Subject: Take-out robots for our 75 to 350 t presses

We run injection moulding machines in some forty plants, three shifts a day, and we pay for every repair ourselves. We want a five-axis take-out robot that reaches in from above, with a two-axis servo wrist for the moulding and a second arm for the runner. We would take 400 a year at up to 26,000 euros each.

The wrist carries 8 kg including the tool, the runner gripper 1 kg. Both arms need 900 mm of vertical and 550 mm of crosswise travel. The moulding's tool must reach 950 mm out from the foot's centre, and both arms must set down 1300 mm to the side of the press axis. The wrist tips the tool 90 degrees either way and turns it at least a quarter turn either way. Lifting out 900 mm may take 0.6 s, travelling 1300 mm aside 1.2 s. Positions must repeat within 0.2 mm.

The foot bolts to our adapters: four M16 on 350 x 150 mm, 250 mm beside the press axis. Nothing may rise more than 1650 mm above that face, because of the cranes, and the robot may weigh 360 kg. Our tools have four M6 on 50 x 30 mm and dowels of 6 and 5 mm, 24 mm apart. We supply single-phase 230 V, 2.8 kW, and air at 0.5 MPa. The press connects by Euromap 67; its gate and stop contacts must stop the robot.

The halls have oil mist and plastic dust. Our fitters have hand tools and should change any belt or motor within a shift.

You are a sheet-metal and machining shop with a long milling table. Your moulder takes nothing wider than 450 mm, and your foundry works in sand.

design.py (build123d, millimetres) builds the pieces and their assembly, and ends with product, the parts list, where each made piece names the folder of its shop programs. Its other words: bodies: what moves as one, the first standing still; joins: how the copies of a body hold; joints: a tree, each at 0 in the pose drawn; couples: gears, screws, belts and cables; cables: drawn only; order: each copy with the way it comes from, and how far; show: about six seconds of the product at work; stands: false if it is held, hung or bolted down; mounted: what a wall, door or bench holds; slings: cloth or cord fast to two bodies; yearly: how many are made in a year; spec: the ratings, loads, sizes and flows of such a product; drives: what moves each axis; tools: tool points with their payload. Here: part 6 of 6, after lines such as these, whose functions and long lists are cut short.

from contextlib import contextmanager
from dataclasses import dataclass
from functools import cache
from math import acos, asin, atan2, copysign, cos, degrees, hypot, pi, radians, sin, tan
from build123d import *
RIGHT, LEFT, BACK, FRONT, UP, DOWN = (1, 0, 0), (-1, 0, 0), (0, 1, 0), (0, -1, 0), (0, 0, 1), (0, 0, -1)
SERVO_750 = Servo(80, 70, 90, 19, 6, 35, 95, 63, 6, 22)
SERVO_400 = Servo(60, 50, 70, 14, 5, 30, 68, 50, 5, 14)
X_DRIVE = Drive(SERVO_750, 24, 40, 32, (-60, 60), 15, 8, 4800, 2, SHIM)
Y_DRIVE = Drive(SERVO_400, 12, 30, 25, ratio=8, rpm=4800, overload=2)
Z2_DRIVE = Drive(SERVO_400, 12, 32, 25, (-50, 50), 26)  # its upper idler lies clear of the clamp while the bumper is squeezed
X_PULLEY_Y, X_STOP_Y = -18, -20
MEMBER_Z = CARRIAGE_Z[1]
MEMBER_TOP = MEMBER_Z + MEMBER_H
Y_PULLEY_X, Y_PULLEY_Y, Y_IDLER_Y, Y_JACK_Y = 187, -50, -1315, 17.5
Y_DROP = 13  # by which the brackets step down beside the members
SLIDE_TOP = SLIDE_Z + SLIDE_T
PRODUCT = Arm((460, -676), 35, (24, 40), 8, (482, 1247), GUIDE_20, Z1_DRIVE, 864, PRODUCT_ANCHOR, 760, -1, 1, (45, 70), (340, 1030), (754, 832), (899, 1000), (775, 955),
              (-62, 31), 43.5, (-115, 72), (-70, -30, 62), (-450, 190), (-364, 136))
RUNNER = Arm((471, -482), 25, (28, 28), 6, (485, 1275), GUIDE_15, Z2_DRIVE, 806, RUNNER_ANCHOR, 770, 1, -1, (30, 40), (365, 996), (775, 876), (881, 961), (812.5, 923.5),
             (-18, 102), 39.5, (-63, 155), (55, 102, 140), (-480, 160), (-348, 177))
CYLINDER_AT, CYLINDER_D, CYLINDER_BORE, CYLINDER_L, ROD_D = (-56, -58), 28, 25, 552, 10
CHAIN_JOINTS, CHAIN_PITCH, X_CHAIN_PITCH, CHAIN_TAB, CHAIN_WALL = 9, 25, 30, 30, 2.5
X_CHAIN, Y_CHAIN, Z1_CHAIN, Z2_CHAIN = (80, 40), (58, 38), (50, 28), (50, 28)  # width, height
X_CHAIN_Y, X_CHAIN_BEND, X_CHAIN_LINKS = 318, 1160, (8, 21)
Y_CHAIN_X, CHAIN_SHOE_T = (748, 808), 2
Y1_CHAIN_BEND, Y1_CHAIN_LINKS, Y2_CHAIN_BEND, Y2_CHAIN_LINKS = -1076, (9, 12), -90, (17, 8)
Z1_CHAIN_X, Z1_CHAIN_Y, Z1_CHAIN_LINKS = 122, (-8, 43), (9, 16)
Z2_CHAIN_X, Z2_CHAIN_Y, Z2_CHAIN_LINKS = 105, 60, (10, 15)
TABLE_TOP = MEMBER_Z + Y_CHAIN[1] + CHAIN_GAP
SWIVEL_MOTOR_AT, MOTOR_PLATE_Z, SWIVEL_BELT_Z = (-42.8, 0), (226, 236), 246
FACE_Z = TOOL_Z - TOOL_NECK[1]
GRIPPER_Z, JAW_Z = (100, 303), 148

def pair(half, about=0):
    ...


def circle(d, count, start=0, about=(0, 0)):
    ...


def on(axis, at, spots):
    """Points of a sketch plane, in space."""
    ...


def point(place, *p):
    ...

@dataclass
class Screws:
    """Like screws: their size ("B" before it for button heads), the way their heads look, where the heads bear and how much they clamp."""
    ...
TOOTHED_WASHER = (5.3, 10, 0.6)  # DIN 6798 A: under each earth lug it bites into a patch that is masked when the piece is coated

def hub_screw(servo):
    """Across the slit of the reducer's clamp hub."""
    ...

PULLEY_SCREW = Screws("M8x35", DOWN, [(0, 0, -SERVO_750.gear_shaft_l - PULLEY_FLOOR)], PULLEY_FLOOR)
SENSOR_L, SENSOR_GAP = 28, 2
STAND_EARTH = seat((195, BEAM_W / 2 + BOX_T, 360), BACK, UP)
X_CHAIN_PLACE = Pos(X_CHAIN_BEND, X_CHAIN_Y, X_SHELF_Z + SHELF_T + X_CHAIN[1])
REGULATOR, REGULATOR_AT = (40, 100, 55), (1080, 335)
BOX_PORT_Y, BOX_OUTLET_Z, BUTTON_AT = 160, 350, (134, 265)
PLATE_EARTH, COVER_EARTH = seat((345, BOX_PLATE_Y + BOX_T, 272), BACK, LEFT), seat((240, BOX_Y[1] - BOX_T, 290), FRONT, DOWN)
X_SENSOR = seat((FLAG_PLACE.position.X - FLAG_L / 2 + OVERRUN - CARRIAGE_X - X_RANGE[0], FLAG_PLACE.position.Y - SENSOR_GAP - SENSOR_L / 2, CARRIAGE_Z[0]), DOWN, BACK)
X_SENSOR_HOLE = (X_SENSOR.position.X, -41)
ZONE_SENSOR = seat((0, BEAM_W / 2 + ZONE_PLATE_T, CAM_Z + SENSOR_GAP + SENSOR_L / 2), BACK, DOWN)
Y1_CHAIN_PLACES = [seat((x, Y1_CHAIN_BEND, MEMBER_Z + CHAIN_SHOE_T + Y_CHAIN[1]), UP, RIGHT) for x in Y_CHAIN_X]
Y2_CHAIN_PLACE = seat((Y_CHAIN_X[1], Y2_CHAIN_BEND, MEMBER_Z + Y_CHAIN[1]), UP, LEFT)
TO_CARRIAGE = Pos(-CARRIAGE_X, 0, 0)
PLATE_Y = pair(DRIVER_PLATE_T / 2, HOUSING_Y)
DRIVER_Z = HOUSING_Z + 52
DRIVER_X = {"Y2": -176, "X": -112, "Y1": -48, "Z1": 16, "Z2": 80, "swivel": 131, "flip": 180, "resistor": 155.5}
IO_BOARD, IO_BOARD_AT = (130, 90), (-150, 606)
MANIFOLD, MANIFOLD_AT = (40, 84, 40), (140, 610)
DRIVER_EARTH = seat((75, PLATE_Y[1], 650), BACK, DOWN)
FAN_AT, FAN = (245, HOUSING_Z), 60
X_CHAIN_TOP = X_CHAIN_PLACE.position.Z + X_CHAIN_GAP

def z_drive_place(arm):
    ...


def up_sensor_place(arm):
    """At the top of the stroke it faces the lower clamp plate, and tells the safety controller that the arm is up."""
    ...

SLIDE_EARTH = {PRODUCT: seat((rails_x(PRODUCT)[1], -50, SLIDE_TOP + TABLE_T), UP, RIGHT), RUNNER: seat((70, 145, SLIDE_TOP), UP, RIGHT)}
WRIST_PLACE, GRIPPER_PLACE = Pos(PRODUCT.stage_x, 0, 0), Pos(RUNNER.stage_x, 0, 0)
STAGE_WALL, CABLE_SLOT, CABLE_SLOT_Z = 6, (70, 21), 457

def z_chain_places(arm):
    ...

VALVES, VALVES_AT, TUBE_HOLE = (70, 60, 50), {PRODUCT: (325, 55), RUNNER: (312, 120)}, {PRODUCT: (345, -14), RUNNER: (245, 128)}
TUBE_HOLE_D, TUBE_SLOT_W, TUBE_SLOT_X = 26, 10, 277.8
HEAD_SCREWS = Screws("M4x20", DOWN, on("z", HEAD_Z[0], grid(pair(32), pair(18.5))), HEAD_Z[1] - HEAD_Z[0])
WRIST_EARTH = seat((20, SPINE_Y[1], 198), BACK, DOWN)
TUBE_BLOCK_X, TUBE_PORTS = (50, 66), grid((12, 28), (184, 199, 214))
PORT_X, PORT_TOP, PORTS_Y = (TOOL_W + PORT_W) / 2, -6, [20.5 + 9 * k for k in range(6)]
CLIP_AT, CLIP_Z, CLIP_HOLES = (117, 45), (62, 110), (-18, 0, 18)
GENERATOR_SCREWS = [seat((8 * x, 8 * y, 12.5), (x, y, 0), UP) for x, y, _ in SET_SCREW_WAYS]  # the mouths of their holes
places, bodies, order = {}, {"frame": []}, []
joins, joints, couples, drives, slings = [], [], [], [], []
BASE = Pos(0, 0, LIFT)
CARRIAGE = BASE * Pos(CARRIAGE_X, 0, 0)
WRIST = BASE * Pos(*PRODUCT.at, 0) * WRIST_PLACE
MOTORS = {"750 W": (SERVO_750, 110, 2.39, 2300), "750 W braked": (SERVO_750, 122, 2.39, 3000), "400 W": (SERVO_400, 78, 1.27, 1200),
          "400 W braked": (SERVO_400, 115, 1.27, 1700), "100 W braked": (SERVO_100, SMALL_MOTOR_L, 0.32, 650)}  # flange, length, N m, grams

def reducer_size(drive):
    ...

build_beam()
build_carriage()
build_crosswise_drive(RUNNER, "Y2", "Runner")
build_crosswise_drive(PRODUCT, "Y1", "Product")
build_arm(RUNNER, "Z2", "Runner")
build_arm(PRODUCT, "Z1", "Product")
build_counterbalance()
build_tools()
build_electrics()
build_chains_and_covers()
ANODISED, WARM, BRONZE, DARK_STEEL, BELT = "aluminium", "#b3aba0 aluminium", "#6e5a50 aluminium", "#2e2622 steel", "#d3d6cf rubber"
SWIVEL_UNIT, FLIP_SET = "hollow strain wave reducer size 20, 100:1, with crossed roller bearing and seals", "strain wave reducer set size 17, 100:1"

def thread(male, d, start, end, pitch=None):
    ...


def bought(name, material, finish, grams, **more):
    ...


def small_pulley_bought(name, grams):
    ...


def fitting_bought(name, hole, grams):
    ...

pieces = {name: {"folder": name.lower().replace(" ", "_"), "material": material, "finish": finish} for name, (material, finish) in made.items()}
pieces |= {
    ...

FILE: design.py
    "Swivel case": bought(SWIVEL_UNIT, "steel", "steel", 620, threads=HEAD_SCREWS.threads(11)),
    "Swivel input": bought(SWIVEL_UNIT, "steel", "steel", 180),
    "Circular spline": bought(FLIP_SET, "steel", "steel", 62),
    "Flexspline": bought(FLIP_SET, "steel", "steel", 45),
    "Wave generator": bought(FLIP_SET, "steel", "steel", 70, threads=[thread(False, 3, point(p, 0, 0, -4), point(p, 0, 0, 0)) for p in GENERATOR_SCREWS]),
    "Roller bearing outer ring": bought("crossed roller bearing 35 x 60 x 10, sealed", "steel", "steel", 72),
    "Roller bearing inner ring": bought("crossed roller bearing 35 x 60 x 10, sealed", "steel", "steel", 58),
    "Input bearing outer ring": {"bought": "BEARING 698"},
    "Input bearing inner ring": {"bought": "BEARING 698"},
    "Cap bearing outer ring": {"bought": "BEARING 688"},
    "Cap bearing inner ring": {"bought": "BEARING 688"},
    "Lip seal": bought("radial lip seal 42 x 55 x 7", "rubber NBR", "black rubber", 10),
    "Small pulley": small_pulley_bought("Small pulley", 10),
    "Hollow shaft pulley": small_pulley_bought("Hollow shaft pulley", 22),
    "Flip belt": bought("timing belt 3GT-6 x 312", "rubber CR", "black rubber", 4),
    "Swivel belt": bought("timing belt 3GT-6 x 183", "rubber CR", "black rubber", 2),
    "Driver 750 W": bought("servo driver 230 V 750 W, 4.4 A rated, 13 A peak, two-channel safe torque off, dynamic brake", "PC", "dark grey plastic", 1400),
    "Driver 400 W": bought("servo driver 230 V 400 W, 2.8 A rated, 8.5 A peak, two-channel safe torque off, dynamic brake", "PC", "dark grey plastic", 900),
    "Driver 100 W": bought("servo driver 230 V 100 W, 1 A rated, 3 A peak, two-channel safe torque off, dynamic brake", "PC", "dark grey plastic", 700),
    "Braking resistor": bought("braking resistor 50 ohm in an aluminium case, with thermal cut-out", "aluminium", "aluminium", 300),
    "Fan": bought("fan 60 x 25, 24 V 2 W", "PBT", "black plastic", 55),
    "Breaker": bought("circuit breaker, 2 poles, 230 V 16 A", "PA6", "light grey plastic", 230),
    "Mains filter": bought("mains filter 250 V 20 A", "steel", "zinc steel", 420),
    "Contactor": bought("contactor 25 A, coil 24 V, mirror contact", "PA6", "dark grey plastic", 380),
    "Power supply": bought("power supply 230 V to 24 V 6.5 A, fused", "aluminium", "aluminium", 620),
    "Processor": bought("motion controller 24 V with EtherCAT, RS-485, pendant port, 16 inputs and 16 outputs", "steel", "dark grey paint", 1100),
    "Safety controller": bought("safety controller 24 V, PL e, 20 inputs with test pulses, 8 outputs with off-delay", "PC", "#e3c21c plastic", 330),
    "Mains gland": fitting_bought("cable gland M20 with strain relief", 20, 12),
    "Outlet gland": fitting_bought("cable gland M32 with strain relief", 32, 20),
    "Pendant socket": fitting_bought("round socket, 19 poles, for the pendant's supply, data, stop button and enabling switch", 24, 25),
    "Press socket": bought("rectangular socket, 50 poles, size 32 A, Euromap 67", "aluminium", "grey paint", 210),
    "Power button": fitting_bought("push button 22 mm, 24 V", 22, 18),
}
for size, (servo, _, torque, grams) in MOTORS.items():
    name = f"servo motor 230 V {size}, {torque} N m at 3000 rpm, 5000 rpm at most, 17-bit absolute encoder"
    pieces |= {f"Motor case {size}": bought(name, "steel", "#8d8780 paint", round(0.72 * grams)), f"Motor rotor {size}": bought(name, "steel", "steel", round(0.23 * grams)),
               f"Encoder {size}": bought(name, "PBT", "#2b2826 plastic", round(0.04 * grams))}
for drive, grams, radial in ((X_DRIVE, 3000, 3000), (Y_DRIVE, 1000, 1500), (Z2_DRIVE, 1000, 1500)):
    servo, size = drive.servo, reducer_size(drive)
    name = f"planetary reducer {drive.ratio}:1, size {servo.square}, taper roller output bearings for {radial} N radial"
    centre = {"threads": PULLEY_SCREW.threads(19)} if servo is SERVO_750 else {}
    ends = [t for z, way in ((0, DOWN), (servo.gear_l, UP)) for t in Screws(f"M{servo.d}x10", way, on("z", z, circle(servo.circle, 4, 45)), 0).threads(15)]
    pieces |= {f"Reducer case {size}": bought(name, "aluminium", WARM, round(0.55 * grams), threads=ends), f"Reducer output {size}": bought(name, "steel", "steel", round(0.25 * grams), **centre),
               f"Reducer input {size}": bought(name, "steel", "steel", round(0.2 * grams), threads=hub_screw(servo).threads(10))}
# Cap screws are of class 12.9. Set screws, and screws that clamp metal, go in with medium thread locker; it is kept off the ABS covers.
for name in places:
    kind, _, size = name.rpartition(" ")
    if standard := {"Cap screw": "ISO4762", "Button screw": "ISO7380", "Set screw": "ISO4026", "Dowel": "ISO2338", "Standoff": "STANDOFF", "Clinch nut": "CLINCH"}.get(kind):
        pieces[name] = {"bought": f"{standard} {size}"}
    elif kind == "Panel nut":
        pieces[name] = bought(f"lock nut M{size}x1.5", "brass", "nickel", round(int(size) / 2), threads=[thread(False, int(size), (0, 0, 0), (0, 0, 5), 1.5)])

# ---------------------------------------------------------------- cables and tubes
# Rails: 230 V 12 A from the mains through breaker and filter, and through the contactor to the seven drivers. 24 V 6.5 A from the power supply to the
#   processor, the safety controller, both boards, the brakes (1.4 A), the valves (0.8 A) and the fan. 5 V 0.1 A from the regulator on the I/O board. Air at 0.5 MPa.
# X, Z1: a 750 W driver each, 13 A peak on 4 x 1.5 mm2. Y1, Y2, Z2: a 400 W driver each, 8.5 A peak on 4 x 0.75 mm2. Swivel, flip: a 100 W driver each,
#   3 A peak on 4 x 0.5 mm2, in cable rated for 360 degrees of twist a metre. Each driver reads its encoder by a second cable; the brakes of Z1, Z2, swivel and flip hang on their drivers' brake outputs,
#   by a pair in the motor cable. These four drivers get the brakes' 24 V from the power supply, on 2 x 1 mm2. The braking resistor hangs on the drivers' common DC link.
# Stop: the safety controller reads, on two channels each with test pulses, the pendant's stop button and enabling switch and the press's stop and gate contacts.
#   On a stop the processor brakes all axes under power (0.35 s from full speed). After 0.5 s the safety controller drops both torque-off channels of the drivers
#   and the contactor; the holding brakes fall in, and the drivers short their motors, as they do if the mains fail. It stays off until the pendant's reset
#   is pressed, and only comes on if the contactor's mirror contact and the break contacts of K1 to K4 have closed. With the gate open, the enabling switch
#   allows teaching at 250 mm/s. The power button is an input of the processor.
# Press, Euromap 67: the relay board gives the processor mould open, mould closed, intermediate, ejector back and forward, reject and automatic, and gives the
#   press enable close, enable open, both ejector enables and the robot's mode. The force-guided K1 and K2 open the press's own stop circuit.
#   "Mould area free" is K3 and K4 in series, also force-guided: the safety controller holds K3 while both arm-up switches or the zone switch are on,
#   and the processor holds K4 by its encoders.
# Pendant: 24 V and Ethernet from the processor; stop button, enabling switch, mode key and reset to the safety controller.
# I/O board: it reads the origin switch, the vacuum switch, and by the two valve cables the arm-up switches and the gripper's switch; it drives the valves and the fan.
#   Its copper alone passes the arm-up and zone switches to the safety cable, and that cable's two torque-off channels to the row of drivers.
# Cables and tubes are tied to the ends of each chain and along the shelves; the ties and the plugs at their ends are left out
cables = []
BLACK, GREY, BLUE, VIOLET, EARTH = "black rubber", "#55585c rubber", "#1f7fc4 plastic", "#5a3fa8 plastic", "#3fa535 rubber"
ON_FRAME, ON_CARRIAGE, ON_WRIST, ON_TOOL = ("frame", BASE), ("carriage", CARRIAGE), ("wrist", WRIST), ("tool", WRIST)
ON_SLIDE = {PRODUCT: ("product slide", BASE * Pos(*PRODUCT.at, 0)), RUNNER: ("runner slide", BASE * Pos(*RUNNER.at, 0))}
ON_STAGE = {PRODUCT: ("product stage", ON_SLIDE[PRODUCT][1]), RUNNER: ("runner stage", ON_SLIDE[RUNNER][1])}


def leg(link, *corners):
    """Corners of a way on one body; a fourth number is the radius of the bend."""
    return [(link[0], Vector(point(link[1], *c[:3])), c[3:]) for c in corners]


def cable(d, finish, *legs):
    """Straight from corner to corner, with bends of three diameters' radius or more."""
    corners = [c for part in legs for c in part]
    ways = [(b[1] - a[1]).normalized() for a, b in zip(corners, corners[1:])]
    through = [(*corners[0][:2], ways[0])]
    for (body, at, radius), u, v in zip(corners[1:], ways, ways[1:]):
        reach = max([3.1 * d, *radius]) * tan(radians(u.get_angle(v)) / 2)
        through += [(body, at - u * reach, u), (body, at + v * reach, v)] if reach > 1 else [(body, at, v)]
    through.append((*corners[-1][:2], ways[-1]))
    through = [p for p, q in zip(through, [*through[1:], None]) if not q or (q[1] - p[1]).dot(p[2]) > 0.5]
    cables.append({"d": d, "finish": finish, "through": [[body, [round(v, 2) for v in at], [round(v, 3) for v in way]] for body, at, way in through]})


def chain_way(place, section, pitch, links, first, last, side):
    """Through a carrier from its first end to its last, at that distance from its middle."""
    depth, gap = section[1] / 2, pitch / tan(pi / 2 / CHAIN_JOINTS)
    radius = gap / 2 + depth
    return (leg((first, place), (-links[0] * pitch, side, -depth), (radius - pitch / 2, side, -depth, radius), (radius - pitch / 2, side, gap + depth, radius))
            + leg((last, place), (-links[1] * pitch, side, gap + depth)))


def traverse_way(side):
    return chain_way(BASE * X_CHAIN_PLACE, X_CHAIN, X_CHAIN_PITCH, X_CHAIN_LINKS, "frame", "carriage", side)


def shelf_way(lane, row, arm, k, side):
    """Out of the housing's side window, down to the shelf, along it and through a crosswise chain. side counts toward +x."""
    x, z, drop = 163 + 9 * lane, 617 + 9 * row, 42
    place, links, turn = (Y1_CHAIN_PLACES[k], Y1_CHAIN_LINKS, -690) if arm is PRODUCT else (Y2_CHAIN_PLACE, Y2_CHAIN_LINKS, -600)
    mouth = point(TO_CARRIAGE * place, 0, side * arm.hand, -Y_CHAIN[1] / 2)
    return (leg(ON_CARRIAGE, (x, 80, z), (x, 10, z - drop), (x, turn + side * arm.hand, z - drop), (mouth[0], turn + side * arm.hand, mouth[2]))
            + chain_way(BASE * place, Y_CHAIN, CHAIN_PITCH, links, "carriage", ON_SLIDE[arm][0], side * arm.hand))


def arch_way(arm, k, side):
    """Up from the slide and down to the final stage. side counts toward +y."""
    section, links = (Z1_CHAIN, Z1_CHAIN_LINKS) if arm is PRODUCT else (Z2_CHAIN, Z2_CHAIN_LINKS)
    return chain_way(ON_SLIDE[arm][1] * z_chain_places(arm)[k], section, CHAIN_PITCH, links, ON_STAGE[arm][0], ON_SLIDE[arm][0], -side)[::-1]


def neck_way(y, u, v):
    """An air tube goes down the duct at y, into the final stage, and through the hollow gear at u, v from its axis."""
    duct, x = 116.5 + 0.4 * u, PRODUCT.stage_x + u
    return (leg(ON_STAGE[PRODUCT], (Z1_CHAIN_X - Z1_CHAIN[1] / 2, y, 975), (duct, y, 925), (duct, y, 660), (duct, v, 520), (duct, v, CABLE_SLOT_Z + 20 + u / 2),
                (x, v, CABLE_SLOT_Z - 15 + u / 2), (x, v, 350))
            + leg(ON_WRIST, (u, v, MOTOR_PLATE_Z[1])))


def stage_way(y, u, v):
    """From the chain at y, down the whole hollow of the final stage and through the gear, so that 720 mm of cable share the swivel's twist."""
    x = PRODUCT.stage_x + u
    return leg(ON_STAGE[PRODUCT], (Z1_CHAIN_X - Z1_CHAIN[1] / 2, y, 985), (x + 10, v, 945), (x, v, 895), (x, v, 350)) + leg(ON_WRIST, (u, v, MOTOR_PLATE_Z[1]))


def plug(axis, row, across=0):
    """A driver's motor (-1), encoder (0) or supply and network plug (1)."""
    return DRIVER_X[axis] + across, PLATE_Y[1] + (100 if axis in ("swivel", "flip") else 110), DRIVER_Z + 50 * row


def io_socket(x, side=1):
    return IO_BOARD_AT[0] + x, PLATE_Y[1] + 13, IO_BOARD_AT[1] + side * (IO_BOARD[1] / 2 - 2)


def to_window(start, x, z):
    """From corners behind the driver plate, through its window, to a place in a window of the front shell."""
    gap = x - 152 * (x > 100) + 152 * (x < -100)
    return leg(ON_CARRIAGE, *start, (gap, start[-1][1], z), *([(gap, 250, z), (x, 140, z)] if gap != x else []))


def to_lane(start, lane, row):
    return to_window(start, 163 + 9 * lane, 617 + 9 * row)


def from_driver(axis, encoder):
    x, y, z = plug(axis, encoder - 1)
    return [(x, y, z), (x, 408 + 11 * encoder, z)]


def from_board(x, y):
    """Up out of a socket, and back to y."""
    x, face, z = io_socket(x)
    return [(x, face, z), (x, face, z + 22), (x + 15, y, z + 22)]


def wire_box():
    cable(8, BLACK, leg(ON_FRAME, (110, 160, 390), (205, 160, 390), (228, 183, 360), (251, 183, 360)))  # mains
    cable(6, BLACK, leg(ON_FRAME, (269, 182, 320), (285, 182, 320), (303, 157, 318), (318, 157, 318)))  # breaker to filter
    cable(6, BLACK, leg(ON_FRAME, (342, 157, 363), (356, 157, 363), (372, 187, 363), (389, 187, 363)))  # filter to contactor
    cable(5, BLACK, leg(ON_FRAME, (342, 157, 318), (360, 157, 318), (372, 170, 285), (430, 192, 294), (468, 192, 294)))  # filter to power supply
    cable(5, BLUE, leg(ON_FRAME, (492, 192, 356), (525, 192, 356), (545, 167, 357), (608, 167, 357)))  # 24 V to the processor
    cable(7, BLUE, leg(ON_FRAME, (608, 167, 267), (572, 167, 267), (545, 131, 199), (519, 131, 199)))  # processor to relay board
    cable(5, BLUE, leg(ON_FRAME, (273, 187, 177), (560, 187, 177), (585, 167, 222), (608, 167, 222)))  # safety controller to processor
    cable(5, BLUE, leg(ON_FRAME, (273, 187, 202), (300, 187, 202), (330, 160, 262), (399, 140, 268), (399, 131, 243)))  # safety controller to relay board
    cable(4, BLUE, leg(ON_FRAME, (273, 187, 252), (400, 187, 252), (400, 187, 310)))  # the contactor's coil and mirror contact
    cable(6, BLACK, leg(ON_FRAME, (184, 164, 300), (208, 164, 300), (228, 187, 252), (251, 187, 252)))  # the pendant's stop button, enabling switch, key and reset
    cable(5, GREY, leg(ON_FRAME, (184, 155, 296), (203, 155, 296), (222, 196, 268), (430, 197, 255), (540, 197, 255), (575, 167, 312), (608, 167, 312)))  # the pendant's supply and data
    cable(6, BLACK, leg(ON_FRAME, (184, 168, 235), (208, 168, 235), (228, 187, 227), (251, 187, 227)))  # the press's stop and gate contacts
    cable(7, BLACK, leg(ON_FRAME, (184, 155, 195), (210, 155, 195), (222, 135, 158), (300, 135, 158), (305, 131, 199), (331, 131, 199)))  # contacts to the press
    cable(6, BLACK, leg(ON_FRAME, (184, 150, 225), (208, 150, 225), (226, 140, 273), (362, 135, 273), (362, 131, 243)))  # signals from the press
    cable(4, BLUE, leg(ON_FRAME, (754, *BUTTON_AT), (730, *BUTTON_AT), (700, 167, 267), (632, 167, 267)))  # power button


def wire_traverse():
    """Power and network for the drivers, 24 V for the brakes, the I/O board's cable, the safety cable, and air."""
    low, high = X_CHAIN_PLACE.position.Z - X_CHAIN[1] / 2, X_CHAIN_TOP + X_CHAIN[1] / 2

    def outlet(y, z, x, side):
        return leg(ON_FRAME, (728, y, z), (x, y, z), (x, X_CHAIN_Y + side, low)) + traverse_way(side)

    x, y, z = plug("Y1", 1)
    cable(9, BLACK, leg(ON_FRAME, (400, 188, 370), (400, 188, 422), (700, 165, 422)), outlet(165, 354, 850, 8),
          leg(ON_CARRIAGE, (-45, 326, high), (-45, 326, 575), (-62, 392, 650), (-66, 416, 720), (-66, 416, z + 7), (x, y, z + 7)))
    x, y, z = plug("X", 1)
    cable(7, GREY, leg(ON_FRAME, (632, 168, 357), (692, 168, 357)), outlet(155, 353, 838, -7),
          leg(ON_CARRIAGE, (-52, 311, high), (-52, 311, 590), (-85, 385, 655), (-90, 410, 720), (-90, 410, z - 7), (x, y, z - 7)))
    x, y, z = plug("Z1", 1, -9)
    cable(5, BLUE, leg(ON_FRAME, (492, 192, 368), (665, 192, 368), (695, 156, 368), (728, 158, 359), (866, 158, 359), (866, X_CHAIN_Y + 15, low + 10), (900, X_CHAIN_Y + 15, low)),
          traverse_way(15), leg(ON_CARRIAGE, (-30, 333, high), (-30, 333, 575), (-18, 396, 612), (-18, 396, z), (x, y - 2, z)))
    x, y, z = io_socket(46)
    cable(7, GREY, leg(ON_FRAME, (632, 168, 312), (700, 168, 312)), outlet(160, 344, 826, -22),
          leg(ON_CARRIAGE, (-40, 296, high), (-40, 296, 570), (-60, y, 610), (-60, y, z + 23), (x, y, z + 23), (x, y, z)))
    x, y, z = io_socket(24, -1)
    cable(5, GREY, leg(ON_FRAME, (273, 187, 227), (300, 187, 227), (320, 190, 166), (702, 190, 166), (702, 153, 346)), outlet(153, 346, 832, -14.5),
          leg(ON_CARRIAGE, (-46, 303.5, high), (-46, 303.5, 549), (x + 20, 303.5, 547), (x, y, 547), (x, y, z)))
    x, y, z = MANIFOLD_AT[0] + 21, PLATE_Y[1] + MANIFOLD[2], MANIFOLD_AT[1]
    cable(8, BLUE, leg(ON_FRAME, (REGULATOR_AT[0], 158, 310), (REGULATOR_AT[0], 215, 310), (860, 250, 300), (860, X_CHAIN_Y + 22, low)), traverse_way(22),
          leg(ON_CARRIAGE, (-8, 340, high), (-8, 340, 582), (x - 30, 365, 592), (x, 365, z), (x, y, z)))
    cable(8, BLUE, leg(ON_FRAME, (REGULATOR_AT[0], 230, 360), (REGULATOR_AT[0], 158, 360)))  # from the shop's air line


def wire_earth():
    """From the mains gland to the stand, and on to the box's plate and cover, the driver plate, both slides and the wrist."""
    stand, box_plate, cover, plate, product_lug, runner_lug, wrist_lug = (
        point(place, 0, 15, 2 + TOOTHED_WASHER[2]) for place in (STAND_EARTH, PLATE_EARTH, COVER_EARTH, DRIVER_EARTH, *SLIDE_EARTH.values(), WRIST_EARTH))
    cable(3, EARTH, leg(ON_FRAME, stand, (195, 104, 388), (212, 125, 388), (215, 125, 272), (300, box_plate[1] + 4, 272), box_plate))
    cable(3, EARTH, leg(ON_FRAME, box_plate, (312, box_plate[1], 272), (300, 150, 245), (296, 202, 240), (240, cover[1], 245), cover))
    cable(3, EARTH, leg(ON_FRAME, (180, 160, 390), (195, 158, 395), (195, 104, 400), stand))
    cable(3, EARTH, leg(ON_FRAME, stand, (195, 104, 415), (215, 140, 434), (690, 140, 434), (722, 168, 345), (862, 168, 345), (845, X_CHAIN_Y + 32, 282)), traverse_way(32),
          leg(ON_CARRIAGE, (2, 350, X_CHAIN_TOP + X_CHAIN[1] / 2), (2, 350, 570), (50, 325, 600), (plate[0], plate[1] + 6, 615), plate))
    for arm, lane, side, end in ((PRODUCT, 2.5, 22, [(310, -66, 771), (270, -66, 780), (215, -52, 770), (184, *product_lug[1:]), product_lug]),
                                 (RUNNER, 1.5, -2, [(335, 143, 769), (135, 143, 769), (105, *runner_lug[1:]), runner_lug])):
        cable(3, EARTH, to_lane([plate, (plate[0] - 2, plate[1] + 6, 620), (plate[0] - 10, 302, 620)], lane, 0.5), shelf_way(lane, 0.5, arm, 0, side), leg(ON_SLIDE[arm], *end))
    cable(3, EARTH, leg(ON_SLIDE[PRODUCT], product_lug, (184, *product_lug[1:]), (210, -48, 762), (278, -52, 762), (278, -8, 764)),
          arch_way(PRODUCT, 0, 0), stage_way(-8, 3.6, 0), leg(ON_WRIST, (3.6, 0, 168), (*wrist_lug[:2], 168), wrist_lug))

def wire_housing():
    row = [axis for axis in DRIVER_X if axis != "resistor"]
    for a, b in zip(row, row[1:]):  # power, and network with both torque-off channels, from driver to driver
        (x0, y0, z), (x1, y1, _) = plug(a, 1, 9), plug(b, 1, -9)
        cable(6, BLACK, leg(ON_CARRIAGE, (x0, y0 - 4, z + 7), (x0 + 15, y0 - 4, z + 7), (x1, y1 - 4, z + 7)))
        cable(5, GREY, leg(ON_CARRIAGE, (x0, y0 - 4, z - 7), (x0 + 15, y0 - 4, z - 7), (x1, y1 - 4, z - 7)))
        if row.index(a) >= row.index("Z1"):  # 24 V for the brakes
            cable(5, BLUE, leg(ON_CARRIAGE, (x0, y0 - 4, z), (x0 + 15, y0 - 4, z), (x1, y1 - 4, z)))
    x, y, z = plug("Z1", -1, -7)
    cable(5, BLACK, leg(ON_CARRIAGE, (x, y, z + 8), (x, 400, z + 8), (0, 400, 653), (0, 222, 653), (DRIVER_X["resistor"], 222, DRIVER_Z), (DRIVER_X["resistor"], PLATE_Y[0] - 28, DRIVER_Z)))
    for finish, k in ((BLUE, -1), (BLACK, 1)):  # fan
        x, y, z = io_socket(-49 + 1.8 * k, -1)
        cable(1.5, finish, leg(ON_CARRIAGE, (x, y, z), (x, y, 552 + k), (FAN_AT[0] - 60, y - 6, 552 + k), (FAN_AT[0] + k, y - 6, 610), (FAN_AT[0] + k, y - 6, FAN_AT[1] - FAN / 2)))
    x, y, z = io_socket(-34, -1)
    cable(3, GREY, leg(ON_CARRIAGE, (x, y, z), (x, y, 553), (x, 330, 562), (x, 398, 660), (x - 4, 398, DRIVER_Z + 50), plug("Y2", 1, -9)))  # torque off
    x, y, z = io_socket(-20, -1)
    cable(3, BLACK, to_window([(x, y, z), (x, y, 553), (x + 20, 314, 558), (-60, 316, 616)], 12, 616),  # zone switch
          leg(ON_CARRIAGE, (12, 85, 616), (6, 85, 588), point(ZONE_SENSOR, 0, -SENSOR_L / 2 - 20, 3.5), point(ZONE_SENSOR, 0, -SENSOR_L / 2, 3.5)))
    x, y, z = point(X_SENSOR, 0, -SENSOR_L / 2, 3.5)
    cable(3, BLACK, to_window(from_board(27, 312), -168, 620), leg(ON_CARRIAGE, (-168, 85, 620), (x, 40, 585), (*X_SENSOR_HOLE, 585), (*X_SENSOR_HOLE, z), (x, y, z)))  # origin switch
    cable(4, BLACK, to_lane(from_board(11, 322), 3, 0), leg(ON_CARRIAGE, (190, 80, 617), (190, 10, 575), (190, -230, 575), (223.5, -275, 590), (223.5, -275, 535), (223.5, -312, 528)))  # vacuum switch


def wire_motors():
    for encoder, (d, finish) in enumerate(((7, BLACK), (5, GREY))):
        height, level = MEMBER_Z + SERVO_750.gear_l + (92, 119)[encoder], 635 - 11 * encoder
        cable(d, finish, to_window(from_driver("X", encoder), -6, level), leg(ON_CARRIAGE, (-6, 62 + 12 * encoder, level), (0, 62 + 12 * encoder, height), (0, X_PULLEY_Y + 50 - 2 * encoder, height)))
        height, y = MEMBER_TOP - Y_DROP + Y_DRIVE.plate + SERVO_400.gear_l + (60, 85)[encoder], 30 + 12 * encoder
        for s, axis in ((-1, "Y2"), (1, "Y1")):
            x = s * (181 + 9 * encoder)
            cable(d, finish, to_window(from_driver(axis, encoder), x, 644),
                  leg(ON_CARRIAGE, (x, y, 644), (s * Y_PULLEY_X, y, height), (s * Y_PULLEY_X, Y_PULLEY_Y + 40 - 2 * encoder, height)))
        side, under = (-14, 13)[encoder], PRODUCT.drive_z - 50 + 2 * encoder
        cable(d, finish, to_lane(from_driver("Z1", encoder), encoder, 2), shelf_way(encoder, 2, PRODUCT, 0, side), leg(ON_SLIDE[PRODUCT], (288 + side, -75, 771), (276 + side, -80, under)))
        side, x, y = (-20, -11)[encoder], (-202, -227)[encoder], 160 - 9 * encoder
        cable(d, finish, to_lane(from_driver("Z2", encoder), 2 + encoder, 2), shelf_way(2 + encoder, 2, RUNNER, 0, side),
              leg(ON_SLIDE[RUNNER], (337 + side, y, 769), (x, y, 762), (x, y, RUNNER.drive_z), (x, z_drive_place(RUNNER).position.Y + 40 - 2 * encoder, RUNNER.drive_z)))
    ends = [((0, 2.6), [(0, 2.6, 205), (-10, 25, 190), (-10, 25, 166), (-35, 25, 166)]), ((-7.5, 0), [(-7.5, 0, 208), (-12, 40, 192), (-43, 41, 178), (-43, 41, 141), (-43, 28, 141)]),
            ((0, -2.6), [(0, -2.6, 190), (25, 36, 168), (25, 36, 148)]), ((-5.3, -5.3), [(-5.3, -5.3, 185), (16, 20, 165), (24, 62, 165), (24, 62, 146)])]
    for k, (spot, end) in enumerate(ends):  # swivel motor and encoder, flip motor and encoder
        side = -6 + 5.5 * k - 3 * (k == 0)
        cable((5, 4)[k % 2], (BLACK, GREY)[k % 2], to_lane(from_driver(("swivel", "flip")[k // 2], k % 2), k, 1), shelf_way(k, 1, PRODUCT, 0, side),
              leg(ON_SLIDE[PRODUCT], (288 + side, -70, 771), (278, -23 + 10 * k, 771)), arch_way(PRODUCT, 0, -15 + 10 * k), stage_way(-23 + 10 * k, *spot), leg(ON_WRIST, *end))


def wire_slides():
    def from_manifold(x, z, y):
        return [(MANIFOLD_AT[0] + x, PLATE_Y[1] + MANIFOLD[2], MANIFOLD_AT[1] + z), (MANIFOLD_AT[0] + x, y, MANIFOLD_AT[1] + z)]

    for arm, k, lane, (x, y), end in ((PRODUCT, 1, 0, (348, -14), (0, 39)), (RUNNER, 0, 1, (337, 130), (32, 0))):
        for d, finish, row, offset, start in ((8, BLUE, 3, 5, from_manifold(-28 + 12 * lane, 5, 342 + 10 * lane)), (6, BLACK, 0, -5, from_board((-12, -40)[lane], 335 + 10 * lane))):
            hole = (TUBE_HOLE[arm][0] + offset * (arm is PRODUCT), TUBE_HOLE[arm][1] + offset * (arm is RUNNER))
            side, level = hole[0] - x if arm is PRODUCT else 12 + offset, TABLE_TOP + 19 + CHAIN_SHOE_T * (arm is PRODUCT)
            cable(d, finish, to_lane(start, lane, row), shelf_way(lane, row, arm, k, side),
                  leg(ON_SLIDE[arm], *[(x + side, hole[1], level)] * (arm is RUNNER), (*hole, level), (*hole, 715), (hole[0] + end[0], hole[1] + end[1], 715)))
    cable(6, BLACK, to_lane(from_manifold(-21, -5, 335), 2, 0), shelf_way(2, 0, PRODUCT, 0, -21),
          leg(ON_SLIDE[PRODUCT], (267, -62, 771), (222, -62, 771), (190, -135, 760), (128, -146, 735), (120, -146, 698), (-58, -146, 698), (-58, -146, 748),  # counterbalance
              (-112, -110, 748), (-112, CYLINDER_AT[1], 748), (CYLINDER_AT[0] - 26, CYLINDER_AT[1], 748)))
    x, y = TUBE_HOLE[PRODUCT][0] - 1, TUBE_HOLE[PRODUCT][1] - 8
    cable(4, BLUE, leg(ON_CARRIAGE, (229, -314, 532), (229, -275, 540), (229, -275, 608), (229, -720, 608), (330, -770, 591)),  # from the vacuum switch to the ejector
          chain_way(BASE * Y1_CHAIN_PLACES[1], Y_CHAIN, CHAIN_PITCH, Y1_CHAIN_LINKS, "carriage", "product slide", 14),
          leg(ON_SLIDE[PRODUCT], (362, -60, 771), (x, y - 14, 780), (x, y, 780), (x, y, 705), (x, 25, 705)))
    (x, y, z), top = point(up_sensor_place(PRODUCT), 0, -SENSOR_L / 2, 3.5), SLIDE_TOP + 3.5
    cable(3, BLACK, leg(ON_SLIDE[PRODUCT], (x, y, z), (x, -90, z), (115, -90, z), (115, -90, 680), (115, -70, 702), (133, -48, 702), (133, -19, 702),  # arm-up switches
                        (205, -19, 704), (240, -20, top), (305, -20, top), (305, 25, top)))
    x, y, z = point(up_sensor_place(RUNNER), 0, -SENSOR_L / 2, 3.5)
    cable(3, BLACK, leg(ON_SLIDE[RUNNER], (x, y, z), (x, 158, z), (45, 158, 722), (235, 158, 722), (255, 143, 722), (277, 143, 722)))


def wire_tools():
    spots = circle(15, 8, -90)[:5] + [(-5.3, 5.3)]
    for k, ((y, z), spot, (u, v)) in enumerate(zip(sorted(TUBE_PORTS, key=lambda p: p[1]), spots, [(u, v) for v in CLIP_HOLES for u in pair(6)])):
        side, finish = -15 + 6 * k, BLUE if k > 3 else VIOLET
        lane = Z1_CHAIN_Y[1] + side
        cable(4, finish, leg(ON_SLIDE[PRODUCT], (290, lane, 725), (TUBE_SLOT_X, lane, 725)), arch_way(PRODUCT, 1, side), neck_way(lane, *spot),
              leg(ON_WRIST, (*spot, z), (22, y, z), (TUBE_BLOCK_X[0] - 13, y, z)))
        u, v, port = CLIP_AT[0] + u, CLIP_AT[1] + v, PORTS_Y[k]
        cable(4, finish, leg(ON_WRIST, (TUBE_BLOCK_X[1] + 13, y, z), (95, y, z - 2, 22), (u, v, 135, 40), (u, v, 2, 20)),
              leg(ON_TOOL, (80, port, 2), (62, port, 34), (PORT_X, port, 34), (PORT_X, port, PORT_TOP + 13)))
    for d, finish, side, end in ((4, BLUE, 16, [(105, 30, 240, 40), (98, -35, 192, 30), (58, -52, 205, 20), (62, -48, 266), (62, -14, 266)]), (3, BLACK, 20, [(104, 38, 215), (83, 10, 215)])):
        y = Z2_CHAIN_Y + side
        cable(d, finish, leg(ON_SLIDE[RUNNER], (277, y + 22, 715), (261, y, 715)), arch_way(RUNNER, 0, side), leg(ON_STAGE[RUNNER], (91, y, 895), (80, y - 32, 845), (80, y - 32, 370), *end))


wire_box()
wire_traverse()
wire_earth()
wire_housing()
wire_motors()
wire_slides()
wire_tools()

product = {
    "name": "Take-out robot for injection moulding machines, with runner arm and servo wrist",
    "yearly": 400,
    "pieces": pieces, "bodies": bodies, "joins": joins, "joints": joints, "couples": couples, "order": order,
    "drives": drives,  # they speed the tools up at 6 m/s2 along the beam, 10 crosswise and 15 vertically; the robot works inside the press's fence
    "slings": slings,
    "cables": cables,
    "tools": [{"on": "Tool neck-1", "at": point(WRIST, 0, 38, FACE_Z), "payload_kg": 8},
              {"on": "Gripper body-1", "at": point(BASE * Pos(*RUNNER.at, 0) * GRIPPER_PLACE, 0, 0, GRIPPER_Z[0]), "payload_kg": 1}],
    "stands": False, "mounted": ["Stand foot-1"],
    "show": [{"move": {"X": -300, "Z1": 135, "Z2": 175, "flip": 90, "swivel": 90, "jaw": 20}, "seconds": 1.2},  # wait over the mould
             {"move": {"Z1": -200, "Z2": -220}, "seconds": 0.7},  # go down between its halves
             {"move": {"Y1": -160, "Y2": 90}, "seconds": 0.5},  # reach for the moulding and the runner
             {"move": {"jaw": 0}, "seconds": 0.3},
             {"move": {"Y1": -60, "Y2": 20, "Z1": 135, "Z2": 175}, "seconds": 0.8},  # draw them out
             {"move": {"X": 560, "Y1": -230, "flip": 0, "swivel": 0}, "seconds": 1.4},  # travel out while the wrist turns
             {"move": {"Z1": 0, "Z2": 0, "jaw": 20}, "seconds": 0.7},  # put them down
             {"move": {"X": 0, "Y1": 0, "Y2": 0, "jaw": 0}, "seconds": 1.2}],
    "spec": {"grams": 320000, "volts": 230, "watts": 2800},
}
